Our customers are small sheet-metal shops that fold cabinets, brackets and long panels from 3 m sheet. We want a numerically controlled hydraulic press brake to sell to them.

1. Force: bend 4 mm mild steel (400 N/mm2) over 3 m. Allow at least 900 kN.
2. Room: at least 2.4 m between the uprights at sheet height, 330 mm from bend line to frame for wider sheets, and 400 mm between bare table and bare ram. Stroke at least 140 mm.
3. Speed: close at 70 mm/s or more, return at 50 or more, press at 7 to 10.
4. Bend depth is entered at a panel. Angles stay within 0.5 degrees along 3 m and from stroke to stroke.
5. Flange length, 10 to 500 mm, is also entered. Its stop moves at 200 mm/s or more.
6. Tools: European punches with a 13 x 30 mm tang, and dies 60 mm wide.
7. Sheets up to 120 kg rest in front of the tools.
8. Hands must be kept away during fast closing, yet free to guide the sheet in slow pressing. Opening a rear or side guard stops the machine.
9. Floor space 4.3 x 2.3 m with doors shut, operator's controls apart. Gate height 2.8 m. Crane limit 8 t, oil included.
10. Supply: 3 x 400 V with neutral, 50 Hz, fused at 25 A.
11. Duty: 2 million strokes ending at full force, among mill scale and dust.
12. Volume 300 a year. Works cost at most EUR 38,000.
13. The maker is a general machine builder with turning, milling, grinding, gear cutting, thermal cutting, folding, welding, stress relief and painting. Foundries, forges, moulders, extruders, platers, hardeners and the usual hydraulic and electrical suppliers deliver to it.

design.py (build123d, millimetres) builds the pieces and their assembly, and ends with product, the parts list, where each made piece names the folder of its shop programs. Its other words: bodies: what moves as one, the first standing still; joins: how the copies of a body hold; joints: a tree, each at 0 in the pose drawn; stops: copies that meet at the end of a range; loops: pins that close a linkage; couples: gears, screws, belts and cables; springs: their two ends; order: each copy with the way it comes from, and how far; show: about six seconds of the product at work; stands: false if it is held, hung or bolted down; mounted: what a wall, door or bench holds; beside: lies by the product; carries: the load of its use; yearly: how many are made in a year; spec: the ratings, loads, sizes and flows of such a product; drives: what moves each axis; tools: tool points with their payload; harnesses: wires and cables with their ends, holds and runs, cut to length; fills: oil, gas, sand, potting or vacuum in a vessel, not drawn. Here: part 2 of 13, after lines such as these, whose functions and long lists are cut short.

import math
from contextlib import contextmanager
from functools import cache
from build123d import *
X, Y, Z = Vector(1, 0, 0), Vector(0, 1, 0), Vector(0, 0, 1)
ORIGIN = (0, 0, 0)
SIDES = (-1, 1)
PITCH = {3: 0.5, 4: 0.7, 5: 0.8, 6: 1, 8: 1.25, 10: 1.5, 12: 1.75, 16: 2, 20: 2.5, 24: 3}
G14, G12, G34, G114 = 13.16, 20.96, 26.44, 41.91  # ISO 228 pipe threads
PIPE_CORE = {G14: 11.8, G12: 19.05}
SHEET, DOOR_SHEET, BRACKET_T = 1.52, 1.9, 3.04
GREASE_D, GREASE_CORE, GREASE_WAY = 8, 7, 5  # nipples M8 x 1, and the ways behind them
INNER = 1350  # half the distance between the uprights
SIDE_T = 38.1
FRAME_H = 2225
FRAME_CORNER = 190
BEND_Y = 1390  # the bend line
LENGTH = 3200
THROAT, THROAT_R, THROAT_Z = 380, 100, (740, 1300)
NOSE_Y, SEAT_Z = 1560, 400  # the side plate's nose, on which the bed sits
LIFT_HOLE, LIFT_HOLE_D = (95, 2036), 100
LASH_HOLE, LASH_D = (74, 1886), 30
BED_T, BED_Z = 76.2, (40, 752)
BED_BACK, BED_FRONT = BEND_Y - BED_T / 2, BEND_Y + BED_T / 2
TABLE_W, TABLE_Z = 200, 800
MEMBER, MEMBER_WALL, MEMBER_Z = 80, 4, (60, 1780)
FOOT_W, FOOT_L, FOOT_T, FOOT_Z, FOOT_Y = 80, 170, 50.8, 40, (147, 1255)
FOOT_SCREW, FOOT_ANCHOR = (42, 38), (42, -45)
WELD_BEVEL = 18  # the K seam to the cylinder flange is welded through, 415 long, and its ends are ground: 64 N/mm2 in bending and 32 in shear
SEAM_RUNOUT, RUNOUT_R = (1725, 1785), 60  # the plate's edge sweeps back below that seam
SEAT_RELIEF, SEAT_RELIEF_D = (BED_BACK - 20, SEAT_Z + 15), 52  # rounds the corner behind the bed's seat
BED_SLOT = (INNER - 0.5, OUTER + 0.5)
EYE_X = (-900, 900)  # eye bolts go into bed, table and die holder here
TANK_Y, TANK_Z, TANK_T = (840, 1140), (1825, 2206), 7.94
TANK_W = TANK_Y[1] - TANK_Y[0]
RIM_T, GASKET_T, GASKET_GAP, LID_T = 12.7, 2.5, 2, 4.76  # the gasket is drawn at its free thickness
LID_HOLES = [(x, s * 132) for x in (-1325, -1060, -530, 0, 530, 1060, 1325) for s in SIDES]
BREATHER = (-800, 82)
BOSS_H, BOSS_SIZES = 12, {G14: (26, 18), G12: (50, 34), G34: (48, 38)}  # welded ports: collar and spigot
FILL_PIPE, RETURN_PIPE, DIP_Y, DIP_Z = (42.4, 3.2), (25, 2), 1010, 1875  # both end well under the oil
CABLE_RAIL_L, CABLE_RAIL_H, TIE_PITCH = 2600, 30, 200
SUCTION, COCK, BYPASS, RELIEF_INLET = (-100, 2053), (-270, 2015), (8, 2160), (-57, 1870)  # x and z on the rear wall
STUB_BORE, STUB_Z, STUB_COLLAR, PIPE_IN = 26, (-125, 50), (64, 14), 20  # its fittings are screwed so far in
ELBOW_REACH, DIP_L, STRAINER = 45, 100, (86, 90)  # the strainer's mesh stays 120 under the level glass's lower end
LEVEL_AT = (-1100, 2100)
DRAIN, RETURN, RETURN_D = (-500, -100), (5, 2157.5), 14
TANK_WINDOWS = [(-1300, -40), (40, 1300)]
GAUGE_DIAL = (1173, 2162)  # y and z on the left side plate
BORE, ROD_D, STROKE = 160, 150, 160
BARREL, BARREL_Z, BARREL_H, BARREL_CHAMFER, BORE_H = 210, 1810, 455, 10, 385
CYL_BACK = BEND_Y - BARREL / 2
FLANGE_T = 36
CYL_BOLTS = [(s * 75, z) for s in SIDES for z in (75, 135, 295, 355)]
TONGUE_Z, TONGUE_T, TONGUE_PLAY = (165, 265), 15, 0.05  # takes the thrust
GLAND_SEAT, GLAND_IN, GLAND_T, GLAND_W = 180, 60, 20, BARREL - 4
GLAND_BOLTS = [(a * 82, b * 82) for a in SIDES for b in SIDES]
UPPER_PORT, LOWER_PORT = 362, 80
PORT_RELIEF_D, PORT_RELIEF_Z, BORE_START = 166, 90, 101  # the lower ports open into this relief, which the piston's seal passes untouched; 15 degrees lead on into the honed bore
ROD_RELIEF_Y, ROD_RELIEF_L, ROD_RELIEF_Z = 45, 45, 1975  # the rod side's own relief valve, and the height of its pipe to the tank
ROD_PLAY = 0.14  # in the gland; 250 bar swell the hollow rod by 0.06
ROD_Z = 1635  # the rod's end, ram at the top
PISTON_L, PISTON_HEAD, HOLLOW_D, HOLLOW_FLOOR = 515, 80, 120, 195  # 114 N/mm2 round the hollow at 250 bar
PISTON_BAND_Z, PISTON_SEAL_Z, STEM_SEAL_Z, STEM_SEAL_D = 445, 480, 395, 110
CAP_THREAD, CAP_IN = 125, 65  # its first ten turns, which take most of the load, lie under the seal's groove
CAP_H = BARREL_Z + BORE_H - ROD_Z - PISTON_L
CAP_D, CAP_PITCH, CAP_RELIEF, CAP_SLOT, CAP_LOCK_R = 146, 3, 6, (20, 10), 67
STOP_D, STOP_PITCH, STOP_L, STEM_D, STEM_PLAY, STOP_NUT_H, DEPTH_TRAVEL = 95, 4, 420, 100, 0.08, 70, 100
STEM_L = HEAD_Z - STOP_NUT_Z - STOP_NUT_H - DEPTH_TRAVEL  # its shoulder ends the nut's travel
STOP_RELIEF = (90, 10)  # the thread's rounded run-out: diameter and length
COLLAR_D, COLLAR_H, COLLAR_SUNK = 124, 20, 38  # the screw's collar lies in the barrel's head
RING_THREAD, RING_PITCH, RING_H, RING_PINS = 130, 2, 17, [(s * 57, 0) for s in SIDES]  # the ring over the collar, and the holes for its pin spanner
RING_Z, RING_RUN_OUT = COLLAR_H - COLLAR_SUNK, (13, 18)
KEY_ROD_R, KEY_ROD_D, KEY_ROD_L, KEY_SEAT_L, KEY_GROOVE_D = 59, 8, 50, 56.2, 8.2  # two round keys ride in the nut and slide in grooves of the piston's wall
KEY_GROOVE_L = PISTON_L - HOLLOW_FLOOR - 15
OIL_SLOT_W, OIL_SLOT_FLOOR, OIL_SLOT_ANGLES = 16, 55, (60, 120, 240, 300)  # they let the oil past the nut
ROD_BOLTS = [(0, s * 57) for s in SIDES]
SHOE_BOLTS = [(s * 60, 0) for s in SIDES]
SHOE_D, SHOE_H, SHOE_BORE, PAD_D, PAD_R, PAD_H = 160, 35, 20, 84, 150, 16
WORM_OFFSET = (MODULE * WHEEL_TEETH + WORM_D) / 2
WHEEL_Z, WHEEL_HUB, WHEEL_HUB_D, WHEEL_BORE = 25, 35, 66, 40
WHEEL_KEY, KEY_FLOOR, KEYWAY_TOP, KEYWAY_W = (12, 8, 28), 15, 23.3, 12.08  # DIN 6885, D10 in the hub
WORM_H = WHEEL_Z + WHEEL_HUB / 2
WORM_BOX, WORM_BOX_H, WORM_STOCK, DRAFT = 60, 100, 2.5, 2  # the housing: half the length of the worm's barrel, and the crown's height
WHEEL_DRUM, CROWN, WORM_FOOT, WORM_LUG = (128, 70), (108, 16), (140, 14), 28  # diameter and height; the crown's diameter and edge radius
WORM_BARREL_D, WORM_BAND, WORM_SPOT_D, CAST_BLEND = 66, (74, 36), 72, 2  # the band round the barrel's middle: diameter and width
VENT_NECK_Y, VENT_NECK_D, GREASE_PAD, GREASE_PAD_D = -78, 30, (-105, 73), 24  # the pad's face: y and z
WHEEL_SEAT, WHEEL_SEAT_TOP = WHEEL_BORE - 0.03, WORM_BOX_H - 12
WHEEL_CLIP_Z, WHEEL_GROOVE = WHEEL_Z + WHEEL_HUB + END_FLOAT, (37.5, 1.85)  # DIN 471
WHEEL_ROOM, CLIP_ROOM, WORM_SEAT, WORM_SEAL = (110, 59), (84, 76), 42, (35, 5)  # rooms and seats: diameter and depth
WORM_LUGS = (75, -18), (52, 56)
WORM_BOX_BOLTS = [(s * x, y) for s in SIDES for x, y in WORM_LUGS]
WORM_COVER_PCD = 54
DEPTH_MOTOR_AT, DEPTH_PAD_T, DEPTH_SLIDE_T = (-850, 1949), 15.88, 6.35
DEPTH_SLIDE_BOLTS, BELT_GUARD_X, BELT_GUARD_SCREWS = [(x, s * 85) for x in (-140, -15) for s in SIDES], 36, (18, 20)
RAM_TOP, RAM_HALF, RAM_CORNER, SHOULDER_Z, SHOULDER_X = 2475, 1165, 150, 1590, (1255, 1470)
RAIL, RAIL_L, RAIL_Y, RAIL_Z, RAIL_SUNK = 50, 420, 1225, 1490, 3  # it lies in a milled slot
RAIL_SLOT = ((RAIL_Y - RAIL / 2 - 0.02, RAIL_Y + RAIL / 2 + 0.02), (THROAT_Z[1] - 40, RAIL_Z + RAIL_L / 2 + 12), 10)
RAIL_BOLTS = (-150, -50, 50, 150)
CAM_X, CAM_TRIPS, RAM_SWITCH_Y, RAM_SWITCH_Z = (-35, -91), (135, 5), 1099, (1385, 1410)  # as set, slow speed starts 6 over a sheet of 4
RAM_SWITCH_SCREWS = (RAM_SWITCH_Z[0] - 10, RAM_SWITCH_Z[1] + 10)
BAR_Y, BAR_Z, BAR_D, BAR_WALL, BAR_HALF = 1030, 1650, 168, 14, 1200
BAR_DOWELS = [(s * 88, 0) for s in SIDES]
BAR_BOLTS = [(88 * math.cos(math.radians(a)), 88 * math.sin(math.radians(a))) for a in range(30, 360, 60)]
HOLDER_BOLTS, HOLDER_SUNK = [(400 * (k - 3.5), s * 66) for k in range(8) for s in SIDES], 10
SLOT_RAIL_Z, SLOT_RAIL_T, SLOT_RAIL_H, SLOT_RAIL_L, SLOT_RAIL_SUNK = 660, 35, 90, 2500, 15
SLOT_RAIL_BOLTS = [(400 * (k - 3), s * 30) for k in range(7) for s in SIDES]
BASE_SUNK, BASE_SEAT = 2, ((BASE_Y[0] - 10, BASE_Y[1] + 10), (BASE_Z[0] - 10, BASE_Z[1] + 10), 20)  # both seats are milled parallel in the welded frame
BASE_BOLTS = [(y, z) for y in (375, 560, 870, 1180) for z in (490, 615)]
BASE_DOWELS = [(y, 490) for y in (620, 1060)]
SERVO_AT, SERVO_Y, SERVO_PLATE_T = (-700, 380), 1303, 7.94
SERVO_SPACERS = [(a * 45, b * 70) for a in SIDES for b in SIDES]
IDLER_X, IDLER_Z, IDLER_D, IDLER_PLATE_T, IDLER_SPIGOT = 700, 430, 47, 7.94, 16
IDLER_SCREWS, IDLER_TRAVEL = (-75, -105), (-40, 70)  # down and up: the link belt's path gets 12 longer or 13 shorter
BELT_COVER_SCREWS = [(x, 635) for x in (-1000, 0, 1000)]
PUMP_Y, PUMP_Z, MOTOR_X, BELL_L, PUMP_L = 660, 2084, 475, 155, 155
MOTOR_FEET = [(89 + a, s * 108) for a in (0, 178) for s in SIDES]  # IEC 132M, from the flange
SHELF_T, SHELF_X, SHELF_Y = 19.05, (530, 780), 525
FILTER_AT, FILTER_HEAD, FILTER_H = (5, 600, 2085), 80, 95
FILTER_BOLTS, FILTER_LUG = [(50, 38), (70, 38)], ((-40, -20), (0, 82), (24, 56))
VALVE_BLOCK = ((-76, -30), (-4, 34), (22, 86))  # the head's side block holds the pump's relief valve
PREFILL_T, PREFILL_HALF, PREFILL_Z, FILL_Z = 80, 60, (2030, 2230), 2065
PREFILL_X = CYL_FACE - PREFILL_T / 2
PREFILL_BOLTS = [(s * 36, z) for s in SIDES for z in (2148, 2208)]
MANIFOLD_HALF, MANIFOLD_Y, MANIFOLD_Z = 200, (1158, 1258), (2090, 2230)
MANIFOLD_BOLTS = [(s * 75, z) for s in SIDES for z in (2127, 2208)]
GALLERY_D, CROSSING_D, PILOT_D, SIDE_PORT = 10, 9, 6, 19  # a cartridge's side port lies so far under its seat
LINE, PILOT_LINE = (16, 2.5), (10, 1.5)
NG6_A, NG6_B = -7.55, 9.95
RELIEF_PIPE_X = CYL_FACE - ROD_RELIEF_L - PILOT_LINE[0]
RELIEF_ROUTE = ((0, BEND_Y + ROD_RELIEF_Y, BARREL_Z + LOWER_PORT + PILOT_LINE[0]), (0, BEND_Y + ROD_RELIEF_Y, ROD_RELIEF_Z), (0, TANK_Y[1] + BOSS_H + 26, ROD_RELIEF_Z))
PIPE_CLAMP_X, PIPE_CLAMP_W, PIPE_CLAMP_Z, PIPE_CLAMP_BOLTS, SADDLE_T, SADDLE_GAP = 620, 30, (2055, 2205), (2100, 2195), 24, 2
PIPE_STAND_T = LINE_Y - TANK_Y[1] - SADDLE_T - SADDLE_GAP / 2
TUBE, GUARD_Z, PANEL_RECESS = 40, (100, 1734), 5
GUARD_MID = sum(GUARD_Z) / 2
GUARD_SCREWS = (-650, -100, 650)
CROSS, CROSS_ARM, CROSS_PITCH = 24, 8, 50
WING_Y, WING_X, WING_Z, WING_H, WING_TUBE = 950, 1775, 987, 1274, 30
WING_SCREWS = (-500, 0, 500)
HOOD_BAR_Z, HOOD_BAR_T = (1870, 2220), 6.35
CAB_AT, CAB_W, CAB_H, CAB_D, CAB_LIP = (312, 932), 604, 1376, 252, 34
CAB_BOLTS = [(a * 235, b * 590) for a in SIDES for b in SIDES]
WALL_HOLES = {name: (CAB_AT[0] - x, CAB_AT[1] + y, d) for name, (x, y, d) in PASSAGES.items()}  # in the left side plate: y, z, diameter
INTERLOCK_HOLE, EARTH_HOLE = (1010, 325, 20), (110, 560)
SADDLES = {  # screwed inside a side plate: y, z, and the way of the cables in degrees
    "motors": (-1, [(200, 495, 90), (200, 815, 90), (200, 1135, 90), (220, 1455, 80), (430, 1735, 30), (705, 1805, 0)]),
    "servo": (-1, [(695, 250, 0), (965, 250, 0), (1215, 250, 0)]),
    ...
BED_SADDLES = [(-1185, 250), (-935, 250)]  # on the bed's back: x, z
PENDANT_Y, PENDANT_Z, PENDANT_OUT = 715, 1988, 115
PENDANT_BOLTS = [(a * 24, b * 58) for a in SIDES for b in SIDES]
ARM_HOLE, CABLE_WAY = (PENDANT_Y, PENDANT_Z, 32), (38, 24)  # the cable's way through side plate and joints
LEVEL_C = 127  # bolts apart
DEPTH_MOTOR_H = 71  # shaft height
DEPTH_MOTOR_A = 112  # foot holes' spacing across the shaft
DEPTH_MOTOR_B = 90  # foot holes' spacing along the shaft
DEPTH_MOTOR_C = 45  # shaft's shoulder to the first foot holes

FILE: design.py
SERVO_T = 3  # spigot height
SERVO_LA = 8  # flange thickness
SERVO_D = 19  # shaft diameter h6
SERVO_E = 35  # shaft length from the flange's face
SERVO_F = 6  # key width
SERVO_TAP = 6  # centre thread
SERVO_LB = 112  # length behind the flange's face
SERVO_ENC = 76  # encoder cover, width

# Main and pilot valve, ISO 4401 NG6, as sold
MAIN_VALVE_PORTS = [(1.25, -10.4), (NG6_A, 0), (1.25, 10.4), (NG6_B, 0)]  # P, A, T and B
MAIN_VALVE_PORT = 7.5  # port diameter, most
MAIN_VALVE_BOLTS = [[-20.25, 15.5, 5], [20.25, 16.25, 5], [20.25, -16.25, 5], [-20.25, -15.5, 5]]  # bolts: x, y and metric size
MAIN_VALVE_W = 46  # width
MAIN_VALVE_LB = 65  # body length
MAIN_VALVE_HB = 46  # body height
MAIN_VALVE_CAP = 6  # end cap length
MAIN_VALVE_COIL = 45  # coil diameter
MAIN_VALVE_CL = 74  # solenoid length
MAIN_VALVE_ZS = MAIN_VALVE_HB / 2  # height of the solenoids' axis
MAIN_VALVE_XS = MAIN_VALVE_LB / 2  # from the middle to where a solenoid begins

# Cartridge valves, size 10, as sold
CARTRIDGE_D = 22.23  # thread's major diameter
CARTRIDGE_PITCH = 1.814  # pitch
CARTRIDGE_TL = 13  # thread length
CARTRIDGE_NOSE = 15.87  # nose diameter, in an H8 bore
CARTRIDGE_DEEP = 33  # depth below the seat
CARTRIDGE_HEX = 25.4  # hexagon across flats

# Filter fan, as sold
FAN_W = 148.5  # grille, width and height
FAN_CUT = 124  # square cut-out
FAN_FRONT = 16  # height over the wall
FAN_BACK = 75  # depth behind the wall's outer face
FAN_FAN = 115  # fan diameter

# Key switch, as sold
KEY_SWITCH_BEZEL = 30  # bezel diameter
KEY_SWITCH_RIM = 9  # bezel height above the panel
KEY_SWITCH_FACE = 19  # diameter of the turning part in the bezel
KEY_SWITCH_TALL = 42  # highest point above the panel
KEY_SWITCH_DRAWN = 45
KEY_SWITCH_PANEL = DOOR_SHEET  # panel thickness
KEY_SWITCH_BLOCKS = 1  # contact blocks, side by side
KEY_SWITCH_DEPTH = 45  # depth behind the panel's front, without wires

# Selector, as sold
SELECTOR_REACH = 14  # handle's length from the axis to its pointer end
SELECTOR_BEZEL = 30  # bezel diameter
SELECTOR_RIM = 9  # bezel height above the panel
SELECTOR_FACE = 23  # diameter of the turning part in the bezel
SELECTOR_TALL = 25  # highest point above the panel
SELECTOR_DRAWN = 45
SELECTOR_PANEL = DOOR_SHEET  # panel thickness that the nut is drawn for
SELECTOR_BLOCKS = 2  # contact blocks: one in the middle, or two left and right of it
SELECTOR_DEPTH = 45  # depth behind the panel's front, without wires

# Start button, as sold
START_BUTTON_BEZEL = 29.5  # bezel diameter
START_BUTTON_BEZEL_H = 11  # bezel height
START_BUTTON_THREAD = 22  # barrel thread, major diameter
START_BUTTON_BUTTON = 22.5  # button diameter
START_BUTTON_TRAVEL = 4  # button travel
START_BUTTON_BLOCKS = [-10, 0]  # x of each contact block's middle
START_BUTTON_BLOCK_L = 40  # contact block length, along y
START_BUTTON_DEPTH = 52  # depth behind the panel's front

# Isolator, as sold
ISOLATOR_A = 64  # front plate, square
ISOLATOR_PLATE = 6  # front plate thickness
ISOLATOR_E = 48  # fixing holes apart, both ways
ISOLATOR_SCREW = 4  # fixing screw
ISOLATOR_CENTRE = 12  # panel hole for the shaft
ISOLATOR_PANEL = DOOR_SHEET  # panel thickness that it is drawn for
ISOLATOR_B = 58  # switch body, square
ISOLATOR_BASE = 22  # depth of the indexing part behind the panel
ISOLATOR_STAGE = 12.8  # depth of one contact stage
ISOLATOR_STAGES = 2  # stages, two contacts each
ISOLATOR_GRIP = 44  # knob's grip length
ISOLATOR_KNOB_D = 38  # knob's disc
ISOLATOR_KNOB_H = 26  # knob height above the plate
ISOLATOR_ANGLES = [0, 60]  # knob angles of the positions, clockwise from the top

# Where the cables enter the bought units
PUMP_GLAND, DEPTH_GLAND, PEDAL_GLAND, FAN_TERMINALS = (150, 0, 208), (-9, 86, DEPTH_MOTOR_H), (0, -140, 30), (-40, 61.5, -60)
COIL_GLAND, LOOP_GLAND, CARTRIDGE_GLAND = (59, 30, 66), (-89, 0, 66), (34, -29, 36)
LIMIT_SOCKET, SENSOR_SOCKET, ENCODER_SOCKET = (0, 38, 38), (0, 0, -62), (43, 0, -27.6)  # M12
STOP_ENTRY, START_ENTRY, SWITCH_ENTRY = (19, -39), (19, -44), (20, -37)  # at both ends of the contact blocks: y, z
SERVO_SOCKETS = [(0, 58, -55), (0, 58, -100)]  # power and encoder

# Servo drive, as sold
SERVO_DRIVE_W = 70  # width
SERVO_DRIVE_H = 168  # height
SERVO_DRIVE_D = 180  # depth
SERVO_DRIVE_HX = 58  # holes apart across
SERVO_DRIVE_HY = 156.0  # holes apart upright
SERVO_DRIVE_HOLE = 5  # screw hole
SERVO_DRIVE_SINK = 54  # depth of the heat sink
SERVO_DRIVE_BODY = SERVO_DRIVE_H - 5 * SERVO_DRIVE_HOLE  # height without the lugs

# Emergency stop, as sold
STOP_BUTTON_D = 22  # threaded body in the hole
STOP_BUTTON_COLLAR = 29.5  # collar diameter
STOP_BUTTON_COLLAR_H = 11  # collar height
STOP_BUTTON_HEAD = 40  # mushroom head diameter
STOP_BUTTON_HEAD_H = 19  # head height
STOP_BUTTON_RISE = 39  # head's top above the panel, without a key
STOP_BUTTON_TRAVEL = 5  # travel to the latch
STOP_BUTTON_PANEL = DOOR_SHEET  # panel thickness that it is drawn for
STOP_BUTTON_MAX_PANEL = 5  # thickest panel
STOP_BUTTON_NUT = 29  # fixing ring diameter
STOP_BUTTON_NUT_H = 6  # fixing ring height
STOP_BUTTON_DEEP = 47  # depth behind the panel's front, without solder tabs
STOP_BUTTON_BLOCK_W = 10  # width of one contact block
STOP_BUTTON_BLOCK_L = 38  # length of the contact blocks
STOP_BUTTON_BLOCKS = 2  # contact blocks side by side
STOP_BUTTON_SCREW = 5.5  # head of a terminal screw, turned from behind


# ---------------------------------------------------------------- Features

def at(point, z=Z, x=None):
    """A place whose own z, and x if given, point these ways."""
    z = Vector(z)
    return Location(Plane(origin=point, x_dir=(X if abs(z.X) < 0.9 else Y) if x is None else x, z_dir=z))


def polar(radius, angle):
    return radius * math.cos(math.radians(angle)), radius * math.sin(math.radians(angle))


def outline(points):
    """A face from corners (u, v) or (u, v, radius)."""
    with BuildSketch() as sketch:
        Polygon(*[p[:2] for p in points], align=None)
        for u, v, radius in (p for p in points if len(p) > 2):
            fillet(sketch.vertices().sort_by_distance((u, v, 0))[0], radius)
    return sketch.face()


def rectangle(us, vs, radius=0):
    return outline([(u, v, radius) if radius else (u, v) for u, v in ((us[0], vs[0]), (us[1], vs[0]), (us[1], vs[1]), (us[0], vs[1]))])


def oblong(length, width, centre=(0, 0), angle=0):
    with BuildSketch() as sketch:
        with Locations(centre):
            SlotOverall(length, width, rotation=angle)
    return sketch.face()


def folded(points, t, r=None):
    """The section of a bent sheet, which lies to the left of the path; inside radii are one thickness, or r."""
    path, r = [Vector(*p) for p in points], r or t
    ways = [(b - a).normalized() for a, b in zip(path, path[1:])]
    near, far = [], []
    for p, a, b in zip(path, [ways[0], *ways], [*ways, ways[-1]]):
        q, turn = p + Z.cross(a + b) * (t / (1 + a.dot(b))), a.cross(b).Z
        radii = ((), ()) if abs(turn) < 1e-9 else ((r + t,), (r,)) if turn > 0 else ((r,), (r + t,))
        near.append((p.X, p.Y, *radii[0]))
        far.append((q.X, q.Y, *radii[1]))
    return outline(near + far[::-1])


def along_x(face, x0, x1, mode=Mode.ADD):
    """Extrudes a face drawn in (y, z)."""
    extrude(Plane.YZ.offset(x0) * face, x1 - x0, dir=X, mode=mode)


def along_y(face, y0, y1, mode=Mode.ADD):
    """Extrudes a face drawn in (x, z)."""
    extrude(Plane.XZ.offset(-y0) * face, y1 - y0, dir=Y, mode=mode)


def along_z(face, z0, z1, mode=Mode.ADD):
    extrude(Plane.XY.offset(z0) * face, z1 - z0, dir=Z, mode=mode)


def turned(profile, mode=Mode.ADD):
    """Revolves corners (r, z) about z."""
    revolve(Plane.XZ * outline(profile), Axis.Z, mode=mode)


def undercut(r, z):
    """DIN 509 E: the corners of a rounded relief where a ground diameter meets the shoulder above it."""
    return (r, z - 5), (r - 0.4, z - 3.5), (r - 0.4, z, 1.6)


def sector(radii, zs, angles, mode=Mode.ADD):
    """A part of a ring about z: a dog, or the slot that it runs in."""
    revolve(Rot(0, 0, angles[0]) * (Plane.XZ * rectangle(radii, zs)), Axis.Z, angles[1] - angles[0], mode=mode)


def span(size):
    return -size / 2, size / 2


def block(xs, ys, zs, mode=Mode.ADD):
    with Locations((sum(xs) / 2, sum(ys) / 2, sum(zs) / 2)):
        Box(abs(xs[1] - xs[0]), abs(ys[1] - ys[0]), abs(zs[1] - zs[0]), mode=mode)


def pocket(xs, ys, zs):
    block(xs, ys, zs, Mode.SUBTRACT)


def boss(points, way, d, length, mode=Mode.ADD):
    with Locations(*[at(p, way) for p in points]):
        Cylinder(d / 2, length, align=(Align.CENTER, Align.CENTER, Align.MIN), mode=mode)


def drill(points, way, d, depth):
    boss(points, way, d, depth, Mode.SUBTRACT)


def counterbore(points, way, d, depth, head, sunk):
    drill(points, way, d, depth)
    drill(points, way, head, sunk)


def tap(points, way, d, depth):
    """Blind tapped holes; the core hole goes three pitches further."""
    counterbore(points, way, round(d - PITCH[d], 1), depth + 3 * PITCH[d], d, depth)


def grease_hole(point, way, depth):
    """Tapped for a nipple; the core hole leads the grease on."""
    counterbore([point], way, GREASE_CORE, depth, GREASE_D, 8)


def oil_port(point, way, thread, d, depth):
    """ISO 1179, with the drilling behind it."""
    counterbore([point], way, PIPE_CORE[thread], 16, thread, 13)
    drill([point], way, d, depth)


def hexagon(flats, z0, z1, mode=Mode.ADD):
    along_z(outline([polar(flats / math.sqrt(3), a) for a in range(0, 360, 60)]), z0, z1, mode)


def gland(mouth, out, d, length):
    """A unit's own cable gland."""
    plane = Plane(at(mouth, -out))
    extrude(plane.offset(length / 3) * outline([polar(0.65 * d, a) for a in range(0, 360, 60)]), length * 2 / 3 + 1, dir=-out)
    boss([mouth], -out, d, length)


def box_tube(w, h, wall, length):
    """Hollow section along z, about its middle."""
    along_z(rectangle(span(w), span(h), 1.5 * wall), *span(length))
    along_z(rectangle(span(w - 2 * wall), span(h - 2 * wall), wall / 2), *span(length), Mode.SUBTRACT)


def tray(w, h, depth, t):
    """A sheet with its face on z = 0 and four flanges folded toward -z."""
    along_y(folded([(w / 2, -depth), (w / 2, 0), (-w / 2, 0), (-w / 2, -depth)], t), *span(h - 4 * t))
    along_x(folded([(h / 2, -depth), (h / 2, 0), (-h / 2, 0), (-h / 2, -depth)], t), *span(w - 4 * t))


def fold_up(start, end, up, height, t):
    """A flange on the edge of a sheet, whose underside runs from start to end with the sheet to its left."""
    way = end - start
    out = way.normalized().cross(up)
    extrude(Plane(start, out, out.cross(up)) * folded([(-1, 0), (2 * t, 0), (2 * t, height)], t), way.length, dir=way)


def bent(points, radius, d, bore):
    """A tube or hose through these corners."""
    with BuildLine(mode=Mode.PRIVATE) as path:
        FilletPolyline(*points, radius=radius)
    with BuildSketch(Plane(origin=points[0], z_dir=Vector(points[1]) - Vector(points[0])), mode=Mode.PRIVATE) as section:
        Circle(d / 2)
        Circle(bore / 2, mode=Mode.SUBTRACT)
    sweep(section.sketch.face(), path.wire())


def perforated(w, h, columns, rows):
    """A panel's face with staggered rows of crosses."""
    a, b = CROSS / 2, CROSS_ARM / 2
    cross = [(a, -b), (a, b), (b, b), (b, a), (-b, a), (-b, b), (-a, b), (-a, -b), (-b, -b), (-b, -a), (b, -a), (b, -b)]
    centres = [((i - columns + 1) * CROSS_PITCH / 2, (j - rows + 1) * CROSS_PITCH / 2) for i in range(round(2 * columns) - 1) for j in range(2 * rows - 1) if (i + j) % 2 == 0]
    return Face(rectangle(span(w), span(h)).outer_wire(), [Wire.make_polygon([(u + x, v + y, 0) for u, v in cross]) for x, y in centres])


# ---------------------------------------------------------------- Plain stock and standard parts

@cache
def make_ring(outside, inside, length):
    with BuildPart() as ring:
        boss([ORIGIN], Z, outside, length)
        drill([ORIGIN], Z, inside, length)
    return ring.part


@cache
def make_flat(w, h, t):
    with BuildPart() as flat:
        block(span(w), span(h), (0, t))
    return flat.part


@cache
def make_tube(w, h, wall, length):
    with BuildPart() as tube:
        box_tube(w, h, wall, length)
    return tube.part


CAP_HEAD = {3: (5.5, 2.5), 4: (7, 3), 5: (8.5, 4), 6: (10, 5), 8: (13, 6), 10: (16, 8), 12: (18, 10), 16: (24, 14), 20: (30, 17)}  # diameter, key
HEX_HEAD = {4: (7, 2.8, 3.2), 5: (8, 3.5, 4.7), 6: (10, 4, 5.2), 8: (13, 5.3, 6.8), 10: (16, 6.4, 8.4), 12: (18, 7.5, 10.8), 16: (24, 10, 14.8), 20: (30, 12.5, 18)}  # flats, head, nut


@cache
def make_screw(standard, d, length):
    with BuildPart() as screw:
        boss([ORIGIN], -Z, d, length)
        if standard == "ISO4762":
            boss([ORIGIN], Z, CAP_HEAD[d][0], d)
            hexagon(CAP_HEAD[d][1], 0.45 * d, d, Mode.SUBTRACT)
        elif standard == "ISO4017":
            hexagon(HEX_HEAD[d][0], 0, HEX_HEAD[d][1])
        else:
            hexagon(d / 2, -0.6 * d, 0, Mode.SUBTRACT)
    return screw.part


@cache
def make_nut(d, flats=None, height=None):
    with BuildPart() as nut:
        hexagon(flats or HEX_HEAD[d][0], 0, height or HEX_HEAD[d][2])
        drill([ORIGIN], Z, d, d)
    return nut.part


@cache
def make_key(w, h, length):
    """DIN 6885 A, lying along z with its underside on y = 0."""
    with BuildPart() as key:
        along_y(oblong(length, w, angle=90), 0, h)
    return key.part


@cache
def make_o_ring(bore, cord):
    with BuildPart() as ring:
        Torus((bore + cord) / 2, cord / 2)
    return ring.part


@cache
def make_grease_nipple(angled, d=GREASE_D):
    """DIN 71412 A, or C with its head toward +x."""
    head = Plane((4.5, 0, 8), Y, X) if angled else Plane.XY.offset(3)
    with BuildPart() as nipple:
        boss([ORIGIN], -Z, d, 5.5)
        along_z(outline([polar((d + 1) / math.sqrt(3), a) for a in range(30, 360, 60)]), 0, 12.5 if angled else 3)
        revolve(head * (Plane.XZ * outline([(0, -1), (3, -1), (3, 0), (2.45, 1.4), (2.45, 2.8), (3.25, 3.8), (3.25, 4.9), (1.6, 7.5), (0, 7.5)])), Axis(head.origin, head.z_dir))
        drill([(0, 0, -5.5)], Z, 2.5, 8.5)
    return nipple.part


@cache
def make_shoulder_screw():
    """ISO 7379, 8 x 20, M6; its shoulder bears on z = 0."""
    with BuildPart() as screw:
        turned([(0, -11), (3, -11), (3, 0), (3.99, 0), (3.99, 20), (6.5, 20), (6.5, 25.5), (0, 25.5)])
        hexagon(4, 22, 25.5, Mode.SUBTRACT)
    return screw.part


# ---------------------------------------------------------------- Frame

def rail_holes(length):
    count = int((length - 16) // 60) + 1
    return [60 * (k - (count - 1) / 2) for k in range(count)]


def side_plate(s):
    """About its middle plane; y and z as in the machine."""
    inside, outside = -s * SIDE_T / 2, s * SIDE_T / 2
    throat, edge = BEND_Y - THROAT, CYL_BACK - FLANGE_T
    with BuildPart() as plate:
        along_x(outline([(0, 0), (NOSE_Y, 0), (NOSE_Y, 250), (BED_FRONT + 30, SEAT_Z), (BED_BACK, SEAT_Z), (BED_BACK, THROAT_Z[0]), (throat, THROAT_Z[0], THROAT_R),
                         (throat, THROAT_Z[1], THROAT_R), (CYL_BACK, THROAT_Z[1]), (CYL_BACK, SEAM_RUNOUT[0]), (edge, SEAM_RUNOUT[1], RUNOUT_R), (edge, FRAME_H),
                         (0, FRAME_H, FRAME_CORNER)]), *span(SIDE_T))
        drill([(inside, *LIFT_HOLE)], X * s, LIFT_HOLE_D, SIDE_T)
        drill([(inside, *LASH_HOLE)], X * s, LASH_D, SIDE_T)
        drill([(inside, *SEAT_RELIEF)], X * s, SEAT_RELIEF_D, SIDE_T)
        for a in SIDES:
            along_z(outline([(a * SIDE_T / 2, edge - WELD_BEVEL), (a * SIDE_T / 2, edge), (a * (SIDE_T / 2 - WELD_BEVEL), edge)]), BARREL_Z, FRAME_H, Mode.SUBTRACT)
        along_x(rectangle(*RAIL_SLOT), *sorted((inside, inside + s * RAIL_SUNK)), Mode.SUBTRACT)
        tap([(inside + s * RAIL_SUNK, RAIL_Y, RAIL_Z + z) for z in RAIL_BOLTS], X * s, 16, 20)
        tap([(inside, BAR_Y + y, BAR_Z + z) for y, z in BAR_BOLTS], X * s, 16, 24)
        drill([(inside, BAR_Y + y, BAR_Z + z) for y, z in BAR_DOWELS], X * s, 16, 25)
        tap([(inside, y, z) for hand, row in SADDLES.values() if hand == s for y, z, _ in row], X * s, 6, 12)
        for y, z, d in [INTERLOCK_HOLE] + [*WALL_HOLES.values(), ARM_HOLE] * (s < 0):
            drill([(inside, y, z)], X * s, d, SIDE_T)
        along_x(rectangle(*BASE_SEAT), *sorted((inside, inside + s * BASE_SUNK)), Mode.SUBTRACT)
        tap([(inside + s * BASE_SUNK, y, z) for y, z in BASE_BOLTS], X * s, 12, 22)
        drill([(inside + s * BASE_SUNK, y, z) for y, z in BASE_DOWELS], X * s, 10, 20)
        tap([(inside, TUBE / 2, GUARD_MID + z) for z in GUARD_SCREWS], X * s, 8, 18)
        tap([(outside, WING_Y + WING_TUBE / 2, WING_Z + z) for z in WING_SCREWS], X * -s, 8, 22)
        if s < 0:
            tap([(outside, CAB_AT[0] - u, CAB_AT[1] + v) for u, v in CAB_BOLTS] + [(outside, PENDANT_Y + y, PENDANT_Z + z) for y, z in PENDANT_BOLTS], X, 10, 22)
            tap([(inside, *EARTH_HOLE)], -X, 6, 12)
            drill([(outside, *GAUGE_DIAL)], X, G14, SIDE_T)
        else:
            tap([(inside, RAM_SWITCH_Y - 40, z) for z in RAM_SWITCH_SCREWS], X, 8, 22)
    return plate.part


def make_left_side_plate():
    return side_plate(-1)


def make_right_side_plate():
    return side_plate(1)


@cache
def make_cylinder_flange():
    with BuildPart() as flange:
        block(span(BARREL), (-FLANGE_T, 0), (0, BARREL_H))
        pocket(span(BARREL), (-TONGUE_T - 0.5, 0), TONGUE_Z)
        drill([(x, 0, z) for x, z in CYL_BOLTS], -Y, 22, FLANGE_T)
    return flange.part


def make_bed():
    half, (low, high) = LENGTH / 2, BED_Z
    with BuildPart() as bed:
        along_y(outline([(80 - half, low), (half - 80, low), (half, low + 100), (half, high), (-half, high), (-half, low + 100)]), *span(BED_T))
        for s in SIDES:  # slots over the side plates' noses
            pocket([s * x for x in BED_SLOT], span(BED_T), (low, SEAT_Z))
        tap([(x, 0, high) for x in EYE_X], -Z, 24, 40)
        tap([(x, BED_T / 2, SLOT_RAIL_Z + z) for x, z in SLOT_RAIL_BOLTS], -Y, 10, 20)
        tap([(SERVO_AT[0] + x, -BED_T / 2, SERVO_AT[1] + z) for x, z in SERVO_SPACERS], Y, 8, 20)
        tap([(IDLER_X, -BED_T / 2, IDLER_Z + z) for z in IDLER_SCREWS], Y, 10, 22)
        tap([(x, -BED_T / 2, z) for x, z in BELT_COVER_SCREWS + BED_SADDLES], Y, 6, 14)
    return bed.part


def make_table():
    with BuildPart() as table:
        block(span(LENGTH), span(TABLE_W), (BED_Z[1] - TABLE_Z, 0))
        tap([(x, y, 0) for x, y in HOLDER_BOLTS], -Z, 12, 26)
        tap([(x, 0, 0) for x in EYE_X], -Z, 16, 30)
    return table.part


@cache
def make_cross_member():
    with BuildPart() as member:
        box_tube(MEMBER, MEMBER, MEMBER_WALL, 2 * INNER)
        drill([ORIGIN], X, 6, MEMBER)  # lets the air out in welding
    return member.part


@cache
def make_foot():
    w, half = FOOT_W, FOOT_L / 2
    with BuildPart() as foot:
        along_z(outline([(0, -half), (w - 15, -half), (w, 15 - half), (w, half - 15), (w - 15, half), (0, half)]), *span(FOOT_T))
        drill([(*FOOT_SCREW, FOOT_T / 2)], -Z, 20, FOOT_T)
        drill([(*FOOT_ANCHOR, FOOT_T / 2)], -Z, 26, FOOT_T)
    return foot.part


# ---------------------------------------------------------------- Tank

def boss_hole(thread):
    return BOSS_SIZES[thread][1] + 0.4


@cache
def make_port_boss(thread, wall):
    """Its collar lies on the wall at z = 0."""
    collar, spigot = (d / 2 for d in BOSS_SIZES[thread])
    with BuildPart() as port:
        turned([(thread / 2, -wall), (spigot, -wall), (spigot, 0), (collar, 0), (collar, BOSS_H - 1), (collar - 1, BOSS_H), (thread / 2, BOSS_H)])
    return port.part


def make_breather_boss():
    return make_port_boss(G34, LID_T)


def make_cock_boss():
    return make_port_boss(G12, TANK_T)


def make_bypass_boss():
    return make_port_boss(G14, TANK_T)


def make_fill_pipe():
    return make_pipe(FILL_ROUTE, *FILL_PIPE)


def make_return_pipe():
    return make_pipe(RETURN_ROUTE, *RETURN_PIPE)


def make_relief_pipe():
    return make_pipe(RELIEF_ROUTE, *PILOT_LINE)


def make_tank_rear_wall():
    with BuildPart() as wall:
        block(span(2 * INNER), (0, TANK_T), TANK_Z)
        for (x, z), d in ((SUCTION, 42.3), (COCK, boss_hole(G12)), (BYPASS, boss_hole(G14)), (RELIEF_INLET, boss_hole(G14))):
            drill([(x, 0, z)], Y, d, TANK_T)
        drill([(LEVEL_AT[0], 0, LEVEL_AT[1] + s * LEVEL_C / 2) for s in SIDES], Y, 12, TANK_T)
    return wall.part


def make_tank_front_wall():
    with BuildPart() as wall:
        block(span(2 * INNER), (-TANK_T, 0), TANK_Z)
        drill([(s * PREFILL_X, 0, FILL_Z) for s in SIDES], -Y, FILL_PIPE[0] + 0.4, TANK_T)
        drill([(RETURN[0], 0, RETURN[1])], -Y, RETURN_PIPE[0] + 0.4, TANK_T)
        drill([(s * RELIEF_PIPE_X, 0, ROD_RELIEF_Z) for s in SIDES], -Y, boss_hole(G14), TANK_T)
    return wall.part


def make_tank_floor():
    with BuildPart() as floor:
        block(span(2 * INNER), span(TANK_W - 2 * TANK_T), (0, TANK_T))
        drill([(*DRAIN, 0)], Z, boss_hole(G12), TANK_T)
    return floor.part


def make_tank_baffle():
    half = TANK_W / 2 - TANK_T
    with BuildPart() as baffle:
        along_x(outline([(60 - half, 0), (half - 60, 0), (half, 60), (half, 220), (-half, 220), (-half, 60)]), *span(TANK_T))
    return baffle.part


def tank_cover(t, hole, windows):
    block(span(2 * INNER - (0 if t == RIM_T else 4)), span(TANK_W), (0, t))
    drill([(x, y, 0) for x, y in LID_HOLES], Z, hole, t)
    for xs in windows:
        along_z(rectangle(xs, span(TANK_W - 80), 20), 0, t, Mode.SUBTRACT)


def make_tank_rim():
    with BuildPart() as rim:
        tank_cover(RIM_T, 8, TANK_WINDOWS)
    return rim.part


def make_tank_gasket():
    with BuildPart() as gasket:
        tank_cover(GASKET_T, 9, TANK_WINDOWS)
    return gasket.part


def make_tank_lid():
    with BuildPart() as lid:
        tank_cover(LID_T, 9, [])
        drill([(*BREATHER, 0)], Z, boss_hole(G34), LID_T)
    return lid.part


@cache
def make_hose_clip():
    """It grips the cable rail's lower edge."""
    with BuildPart() as clip:
        boss([(-6, 0, 0)], X, 6.2, 12)
        block(span(12), span(BRACKET_T + 1.2), (0, 8))
        drill([(-6, 0, 0)], X, 5, 12)
        pocket(span(12), span(BRACKET_T), (0, 8))
    return clip.part


def make_cable_rail():
    """It hangs under the tank; cables are tied to its slots."""
    count = CABLE_RAIL_L // TIE_PITCH
    with BuildPart() as rail:
        block(span(CABLE_RAIL_L), span(BRACKET_T), (-CABLE_RAIL_H, 0))
        for k in range(count):
            along_y(oblong(14, 6, ((k - (count - 1) / 2) * TIE_PITCH, -9)), *span(BRACKET_T), Mode.SUBTRACT)
    return rail.part


def make_motor_shelf():
    """x from the motor's flange, y from its axis."""
    with BuildPart() as shelf:
        block((SHELF_X[0] - MOTOR_X, SHELF_X[1] - MOTOR_X), (SHELF_Y - PUMP_Y, TANK_Y[0] - PUMP_Y), (-SHELF_T, 0))
        drill([(x, y, 0) for x, y in MOTOR_FEET], -Z, 10, SHELF_T)
    return shelf.part


@cache
def make_shelf_gusset():
    reach = SHELF_Y - TANK_Y[0] + 10
    with BuildPart() as gusset:
        along_x(outline([(0, 0), (reach, 0), (reach, -30), (0, -105)]), *span(12.7))
    return gusset.part


def make_filter_bracket():
    """y from the filter's axis, z from its head's underside."""
    wall, tip = TANK_Y[0] - FILTER_AT[1], VALVE_BLOCK[1][1] + 3
    with BuildPart() as bracket:
        along_x(outline([(tip, 15), (wall - 90, 15), (wall, -40), (wall, 85), (wall - 30, 60), (tip, 60)]), -7.94, 0)
        drill([(0, y, z) for y, z in FILTER_BOLTS], -X, 9, 8)
    return bracket.part


def make_manifold_pad():
    with BuildPart() as pad:
        block(span(220), (0, MANIFOLD_Y[0] - TANK_Y[1]), (MANIFOLD_Z[0], TANK_Z[1] + RIM_T))
        drill([(x, 0, z) for x, z in MANIFOLD_BOLTS], Y, 10, 20)
        drill([(RETURN[0], 0, RETURN[1])], Y, RETURN_D, 20)
    return pad.part


def depth_motor_feet():
    return [(-DEPTH_MOTOR_C - a, s * DEPTH_MOTOR_A / 2) for a in (0, DEPTH_MOTOR_B) for s in SIDES]


def make_depth_motor_pad():
    with BuildPart() as pad:
        block((-155, 0), span(200), (0, DEPTH_PAD_T))
        drill([(x, y, 0) for x, y in DEPTH_SLIDE_BOLTS], Z, 8, DEPTH_PAD_T)
    return pad.part


@cache
def make_pipe_stand():
    with BuildPart() as stand:
        block(span(PIPE_CLAMP_W), (0, PIPE_STAND_T), PIPE_CLAMP_Z)
        drill([(0, 0, z) for z in PIPE_CLAMP_BOLTS], Y, 8, PIPE_STAND_T)
    return stand.part


def make_breather():
    with BuildPart() as cap:
        turned([(9, -12), (G34 / 2, -12), (G34 / 2, 0), (18, 0), (18, 10), (35, 12), (35, 42, 6), (0, 42), (0, 34), (9, 34)])
    return cap.part


@cache
def make_cock():
    """A G1/2 ball valve; its lever hangs toward -y."""
    with BuildPart() as cock:
        boss([ORIGIN], -Z, G12, 12)
        hexagon(27, 0, 10)
        boss([ORIGIN], Z, 26, 73)
        drill([(0, 0, -12)], Z, 12, 85)
        boss([(10, 0, 56)], X, 12, 14)
        along_x(outline([(8, 50), (6, 64), (-85, 100), (-90, 84)]), 20, 26)
    return cock.part


def make_suction_elbow():
    """About the point where its axes meet; the sockets look to -y and -z."""
    with BuildPart() as elbow:
        bent([Y * -ELBOW_REACH, ORIGIN, Z * -ELBOW_REACH], 25, 48, 32)
        for way in (Y, Z):
            boss([way * -ELBOW_REACH], way, 54, PIPE_IN + 3)
            counterbore([way * -ELBOW_REACH], way, 34, PIPE_IN + 3, G114, PIPE_IN)
    return elbow.part


def make_strainer():
    r, length = STRAINER[0] / 2, STRAINER[1]
    with BuildPart() as strainer:
        turned([(G114 / 2, 0), (r, 0), (r, length), (0, length), (0, length - 2), (r - 2, length - 2), (r - 2, PIPE_IN), (G114 / 2, PIPE_IN)])
    return strainer.part


def make_worm_drive_clip(hose):
    """Its band is drawn closed."""
    with BuildPart() as clip:
        boss([Z * -6], Z, hose + 1.6, 12)
        block(span(20), (0, hose / 2 + 10), span(12))
        boss([(10, hose / 2 + 5, 0)], X, 8, 6)
        drill([Z * -6], Z, hose - 0.6, 12)
    return clip.part

def barrel(s):
    half, c = BARREL / 2, BARREL_CHAMFER
    face, stem, seal, ledge = -s * half, STEM_D / 2, STEM_SEAL_D / 2, BARREL_H - COLLAR_SUNK
    crest, (low, high) = RING_THREAD / 2, (ledge + z for z in RING_RUN_OUT)
    with BuildPart() as body:
        along_z(outline([(-half, -half), (half, -half), (half, half - c), (half - c, half), (c - half, half), (-half, half - c)]), 0, BARREL_H)
        block(span(BARREL), (-half - TONGUE_T, -half), (TONGUE_Z[0] + TONGUE_PLAY, TONGUE_Z[1]))
        turned([(0, 0), (GLAND_SEAT / 2 + 1.5, 0), (GLAND_SEAT / 2, 5), (GLAND_SEAT / 2, GLAND_IN + 0.5), (PORT_RELIEF_D / 2, GLAND_IN + 0.5), (PORT_RELIEF_D / 2, PORT_RELIEF_Z), (BORE / 2, BORE_START),
                (BORE / 2, BORE_H), (stem, BORE_H), (stem, STEM_SEAL_Z), (seal, STEM_SEAL_Z), (seal, STEM_SEAL_Z + 8), (stem, STEM_SEAL_Z + 8), (stem, ledge - 3), (stem + 1, ledge),
                (COLLAR_D / 2 + 1, ledge, 1.2), (COLLAR_D / 2 + 1, low), (crest + 0.5, low), (crest + 0.5, high), (crest, high), (crest, BARREL_H), (0, BARREL_H)], Mode.SUBTRACT)
        tap([(x, -half, z) for x, z in CYL_BOLTS], Y, 20, 35)
        tap([(x, y, 0) for x, y in GLAND_BOLTS], Z, 16, 28)
        tap([(x, y, BARREL_H) for x, y in WORM_BOX_BOLTS], -Z, 10, 26)
        counterbore([(0, half, BARREL_H + RING_Z + RING_H / 2)], -Y, 8, half - RING_THREAD / 2 + 1, 9, 22)  # a set screw locks the collar ring
        tap([(a * 75, half, z - BARREL_Z) for a in SIDES for z in HOOD_BAR_Z], -Y, 10, 16)
        tap([(face, y, z - BARREL_Z) for y, z in PREFILL_BOLTS], X * s, 12, 18)
        drill([(face, 0, UPPER_PORT)], X * s, 32, 40)
        oil_port((face, 0, LOWER_PORT), X * s, G12, 13, 40)
        oil_port((face, ROD_RELIEF_Y, LOWER_PORT), X * s, G14, PILOT_D, 40)
    return body.part


def make_left_barrel():
    return barrel(-1)


def make_right_barrel():
    return barrel(1)


@cache
def make_piston():
    r, head, low = ROD_D / 2, BORE / 2 - 0.1, PISTON_L - PISTON_HEAD
    with BuildPart() as piston:
        turned([(0, 0), (r - 2, 0), (r, 6), *undercut(r, low), (head, low), (head, PISTON_BAND_Z), (78.5, PISTON_BAND_Z), (78.5, PISTON_BAND_Z + 20), (head, PISTON_BAND_Z + 20),
                (head, PISTON_SEAL_Z), (70, PISTON_SEAL_Z), (70, PISTON_SEAL_Z + 12), (head, PISTON_SEAL_Z + 12), (head, PISTON_L), (CAP_THREAD / 2, PISTON_L),
                (CAP_THREAD / 2, PISTON_L - CAP_IN - 6), (HOLLOW_D / 2, PISTON_L - CAP_IN - 6), (HOLLOW_D / 2, HOLLOW_FLOOR), (0, HOLLOW_FLOOR)])
        drill([(s * KEY_ROD_R, 0, PISTON_L) for s in SIDES], -Z, KEY_GROOVE_D, KEY_GROOVE_L)
        with Locations(*[at((s * KEY_ROD_R, 0, PISTON_L - KEY_GROOVE_L), -Z, X * -s) for s in SIDES]):  # the drill's point
            Cone(KEY_GROOVE_D / 2, 0, 0.3 * KEY_GROOVE_D, align=(Align.CENTER, Align.CENTER, Align.MIN), mode=Mode.SUBTRACT)
        drill([ORIGIN], Z, 30, 9)
        tap([(x, y, 0) for x, y in ROD_BOLTS], Z, 16, 30)
    return piston.part


@cache
def make_piston_cap():
    """Its underside lands on the stop nut."""
    r, crest, root = STEM_D / 2 + 1.5, CAP_THREAD / 2, CAP_THREAD / 2 - 2.2
    with BuildPart() as cap:
        turned([(r, -CAP_IN), (root, -CAP_IN), (crest, 2.2 - CAP_IN), (crest, -CAP_RELIEF), (root, -CAP_RELIEF), (root, 0), (CAP_D / 2, 0), (CAP_D / 2, CAP_H), (r, CAP_H)])
        pocket(span(CAP_D), span(CAP_SLOT[0]), (CAP_H - CAP_SLOT[1], CAP_H))  # takes the spanner, and lets oil into the hollow
        counterbore([(0, CAP_LOCK_R, CAP_H)], -Z, 6, CAP_H, 6.6, CAP_H - 14)  # a set screw locks it
    return cap.part


def make_key_rod():
    """It is sheared along its whole length: the stalled drive's 130 N m make 3 N/mm2, and 8 on the groove's flank."""
    with BuildPart() as rod:
        Cylinder(KEY_ROD_D / 2, KEY_ROD_L)
        chamfer(rod.edges().filter_by(GeomType.CIRCLE), 1)
    return rod.part


@cache
def make_stop_nut():
    """The cap lands on its top with 205 N/mm2 at most."""
    with BuildPart() as nut:
        boss([ORIGIN], Z, HOLLOW_D - 0.2, STOP_NUT_H)
        drill([ORIGIN], Z, STOP_D, STOP_NUT_H)
        for s in SIDES:
            along_x(oblong(KEY_SEAT_L, KEY_ROD_D, (0, STOP_NUT_H / 2), 90), *sorted((s * (KEY_ROD_R - KEY_ROD_D / 2), s * HOLLOW_D)), Mode.SUBTRACT)
        for angle in OIL_SLOT_ANGLES:
            along_z(Rot(0, 0, angle) * oblong(2 * OIL_SLOT_W, OIL_SLOT_W, (OIL_SLOT_FLOOR + OIL_SLOT_W, 0)), 0, STOP_NUT_H, Mode.SUBTRACT)
    return nut.part


@cache
def make_stop_screw():
    """It hangs by its collar in the barrel's head, whose top is z = 0. It is sized for a piston's whole 503 kN at every stroke, as with no sheet or one far off centre:
    an amplitude of 39 N/mm2 in its core of 6375 mm2, of 40 that a cut thread endures before it is nitrided."""
    stem, seat, top, crest, (neck, run_out) = (STEM_D - STEM_PLAY) / 2, WHEEL_SEAT / 2, WHEEL_SEAT_TOP, STOP_D / 2, STOP_RELIEF
    groove, clip = WHEEL_GROOVE[0] / 2, (WHEEL_CLIP_Z, WHEEL_CLIP_Z + WHEEL_GROOVE[1])
    with BuildPart() as screw:
        turned([(0, -STOP_L), (crest - 3, -STOP_L), (crest, 3 - STOP_L), (crest, -STEM_L - run_out - 4), (neck / 2, -STEM_L - run_out), (neck / 2, -STEM_L, 2), (stem - 1, -STEM_L), (stem, 4 - STEM_L),
                *undercut(stem, -COLLAR_SUNK), (COLLAR_D / 2 - 1, -COLLAR_SUNK), (COLLAR_D / 2, 1 - COLLAR_SUNK), (COLLAR_D / 2, RING_Z), (crest, RING_Z, 1.6), (crest, WHEEL_Z), (seat, WHEEL_Z),
                (seat, clip[0]), (groove, clip[0]), (groove, clip[1]), (seat, clip[1]), (seat, top - 1), (seat - 1, top), (7.5, top), (7.5, WORM_BOX_H + 30), (0, WORM_BOX_H + 30)])
        along_x(oblong(WHEEL_KEY[2], WHEEL_KEY[0], (0, WORM_H), 90), KEY_FLOOR, WHEEL_BORE, Mode.SUBTRACT)
    return screw.part


@cache
def make_collar_ring():
    """It is run down on the screw's collar with 5 N m and locked, so that the screw has no end float. The oil's lift on the stem, 196 kN at most, makes 50 N/mm2 on its face and moves it 0.03 at most."""
    bore, crest = STEM_D / 2, RING_THREAD / 2
    with BuildPart() as ring:
        turned([(bore, 0), (crest - 1.5, 0), (crest, 1.5), (crest, RING_H - 1.5), (crest - 1.5, RING_H), (bore, RING_H)])
        drill([(x, y, RING_H) for x, y in RING_PINS], -Z, 6, RING_H)  # they also lead the worm's grease to the collar
    return ring.part


@cache
def make_rod_gland():
    r, seat = (ROD_D + ROD_PLAY) / 2, GLAND_SEAT / 2 - 0.03
    with BuildPart() as gland:
        along_z(rectangle(span(GLAND_W), span(GLAND_W), 16), -GLAND_T, 0)
        turned([(0, 0), (seat, 0), (seat, 42), (86, 42), (86, 48), (seat, 48), (seat, GLAND_IN - 3), (seat - 1, GLAND_IN), (0, GLAND_IN)])
        turned([(0, -GLAND_T), (r, -GLAND_T), (r, -16), (80, -16), (80, -9), (r, -9), (r, 8), (82.5, 8), (82.5, 20), (r, 20), (r, GLAND_IN - 3), (r + 1, GLAND_IN), (0, GLAND_IN)], Mode.SUBTRACT)
        drill([(x, y, 0) for x, y in GLAND_BOLTS], -Z, 17.5, GLAND_T)
    return gland.part


def pad_face(r):
    """A point (r, z) on the sphere that pad and shoe share, from the rod's end."""
    return r, PAD_R - PAD_H - math.sqrt(PAD_R ** 2 - r ** 2)


@cache
def make_rod_pad():
    """A spherical thrust pad under the rod's end."""
    arc = [pad_face(r) for r in (SHOE_BORE / 2, PAD_D / 4, PAD_D / 2)]
    with BuildPart() as pad:
        with BuildSketch(Plane.XZ):
            with BuildLine():
                ThreePointArc(*arc)
                Polyline(arc[2], (PAD_D / 2, 0), (14.98, 0), (14.98, 7), (14, 8), (0, 8), (0, arc[0][1]), arc[0])
            make_face()
        revolve(axis=Axis.Z)
    return pad.part


@cache
def make_rod_shoe():
    """Its bore holds the grease for the pad."""
    rim = math.sqrt(PAD_R ** 2 - (ROD_Z - SHOULDER_Z + PAD_R - PAD_H - SHOE_H) ** 2)
    arc = [Vector(pad_face(r)) + Y * (ROD_Z - SHOULDER_Z) for r in (SHOE_BORE / 2, rim / 2, rim)]
    with BuildPart() as shoe:
        with BuildSketch(Plane.XZ):
            with BuildLine():
                ThreePointArc(*arc)
                Polyline(arc[2], (SHOE_D / 2, SHOE_H), (SHOE_D / 2, 0), (SHOE_BORE / 2, 0), arc[0])
            make_face()
        revolve(axis=Axis.Z)
        counterbore([(x, y, SHOE_H) for x, y in SHOE_BOLTS], -Z, 17.5, SHOE_H, 26, 17)
        drill([(x, y, 0) for x, y in ROD_BOLTS], Z, 18, SHOE_H)
    return shoe.part


def inside_corners(part):
    """The sharp hollow edges of a solid."""
    def hollow(edge):
        normals = [face.normal_at(edge @ 0.5) for face in part.faces() if any(edge.is_same(rim) for rim in face.edges())]
        return len(normals) == 2 and normals[0].dot(normals[1]) < 0.97 and part.is_inside(edge @ 0.5 + (normals[0] - normals[1]).normalized() * 0.2)

    return [edge for edge in part.edges() if edge.length > 0.01 and hollow(edge)]


def worm_cover_holes():
    return [polar(WORM_COVER_PCD / 2, a) for a in (60, 180, 300)]


def make_wheel_room():
    """The housing's core."""
    (room, height), (upper, roof), low = WHEEL_ROOM, CLIP_ROOM, -3 * WORM_STOCK
    mouth = room / 2 + height * math.tan(math.radians(DRAFT))
    with BuildPart() as sand:
        turned([(0, low), (mouth, low), (room / 2, height - 1, 3), (upper / 2, height, 3), (upper / 2 - 1, roof, 5), (0, roof)])
    return sand.part


def make_worm_housing_casting(stock=WORM_STOCK):
    """A stepped drum round the wheel and a round barrel for the worm. It is parted at x = 0, and has stock on its foot, its top, its ends and its grease pad."""
    lean, room, top, end = math.tan(math.radians(DRAFT)), make_wheel_room(), WORM_BOX_H + 2 * stock, WORM_BOX + stock
    (foot, foot_h), (drum, drum_h), (crown, edge), (band, band_w), barrel_r = [(d / 2, h) for d, h in (WORM_FOOT, WHEEL_DRUM, CROWN, WORM_BAND)] + [WORM_BARREL_D / 2]
    pad_y, pad_z = GREASE_PAD
    with BuildPart() as casting:
        turned([(0, -2 * stock), (foot, -2 * stock), (foot, foot_h - 4, 3), (drum, foot_h), (drum, drum_h - 2, 5), (crown, drum_h, 3), (crown, WORM_BOX_H - 4, edge - 4),
                (crown - edge, WORM_BOX_H), (crown - edge, top), (0, top)])
        for x, y in WORM_LUGS:
            root, tip = WORM_LUG / 2 + lean * x, x + WORM_LUG / 2
            half = [(0, y - root), *[(tip, y + s * WORM_LUG / 2, WORM_LUG / 2 - 1) for s in SIDES]]
            with BuildPart():
                along_z(outline(half + [(-u, 2 * y - v, *rest) for u, v, *rest in half]), -2 * stock, 2 * foot_h)
                along_y(outline([(-tip, -2 * stock), (tip, -2 * stock), (tip, foot_h + 1), (0, foot_h + 1 + lean * tip), (-tip, foot_h + 1)]), y - root, y + root, Mode.INTERSECT)
        half = [(band - 1, band_w / 2, 3), (barrel_r + lean * (end - band_w / 2), band_w / 2 + 4, 3), (barrel_r, end), (0, end)]
        profile = outline([(r, -z, *rest) for r, z, *rest in half[::-1]] + [(band, 0)] + half)
        revolve(at((0, -WORM_OFFSET, WORM_H), X) * (Plane.XZ * profile), Axis((0, -WORM_OFFSET, WORM_H), X))
        boss([(0, VENT_NECK_Y, WORM_H)], Z, VENT_NECK_D, top - WORM_H)
        revolve(at((0, pad_y - stock, pad_z), Y) * (Plane.XZ * outline([(0, -1), (GREASE_PAD_D / 2, 0), (GREASE_PAD_D / 2, -pad_y), (0, -pad_y)])), Axis((0, 0, pad_z), Y))
        roof = [(foot + WORM_LUG, lean * (foot + WORM_LUG) - 2 * stock), (foot + WORM_LUG, top - 1 - lean * (foot + WORM_LUG))]
        along_y(outline([(0, -2 * stock), *roof, (0, top - 1), *[(-x, z) for x, z in roof[::-1]]]), 2 * pad_y, -2 * pad_y, Mode.INTERSECT)  # draft on the foot and the top
        fillet(inside_corners(casting.solid()), CAST_BLEND)
        add(room, mode=Mode.SUBTRACT)
    return casting.part
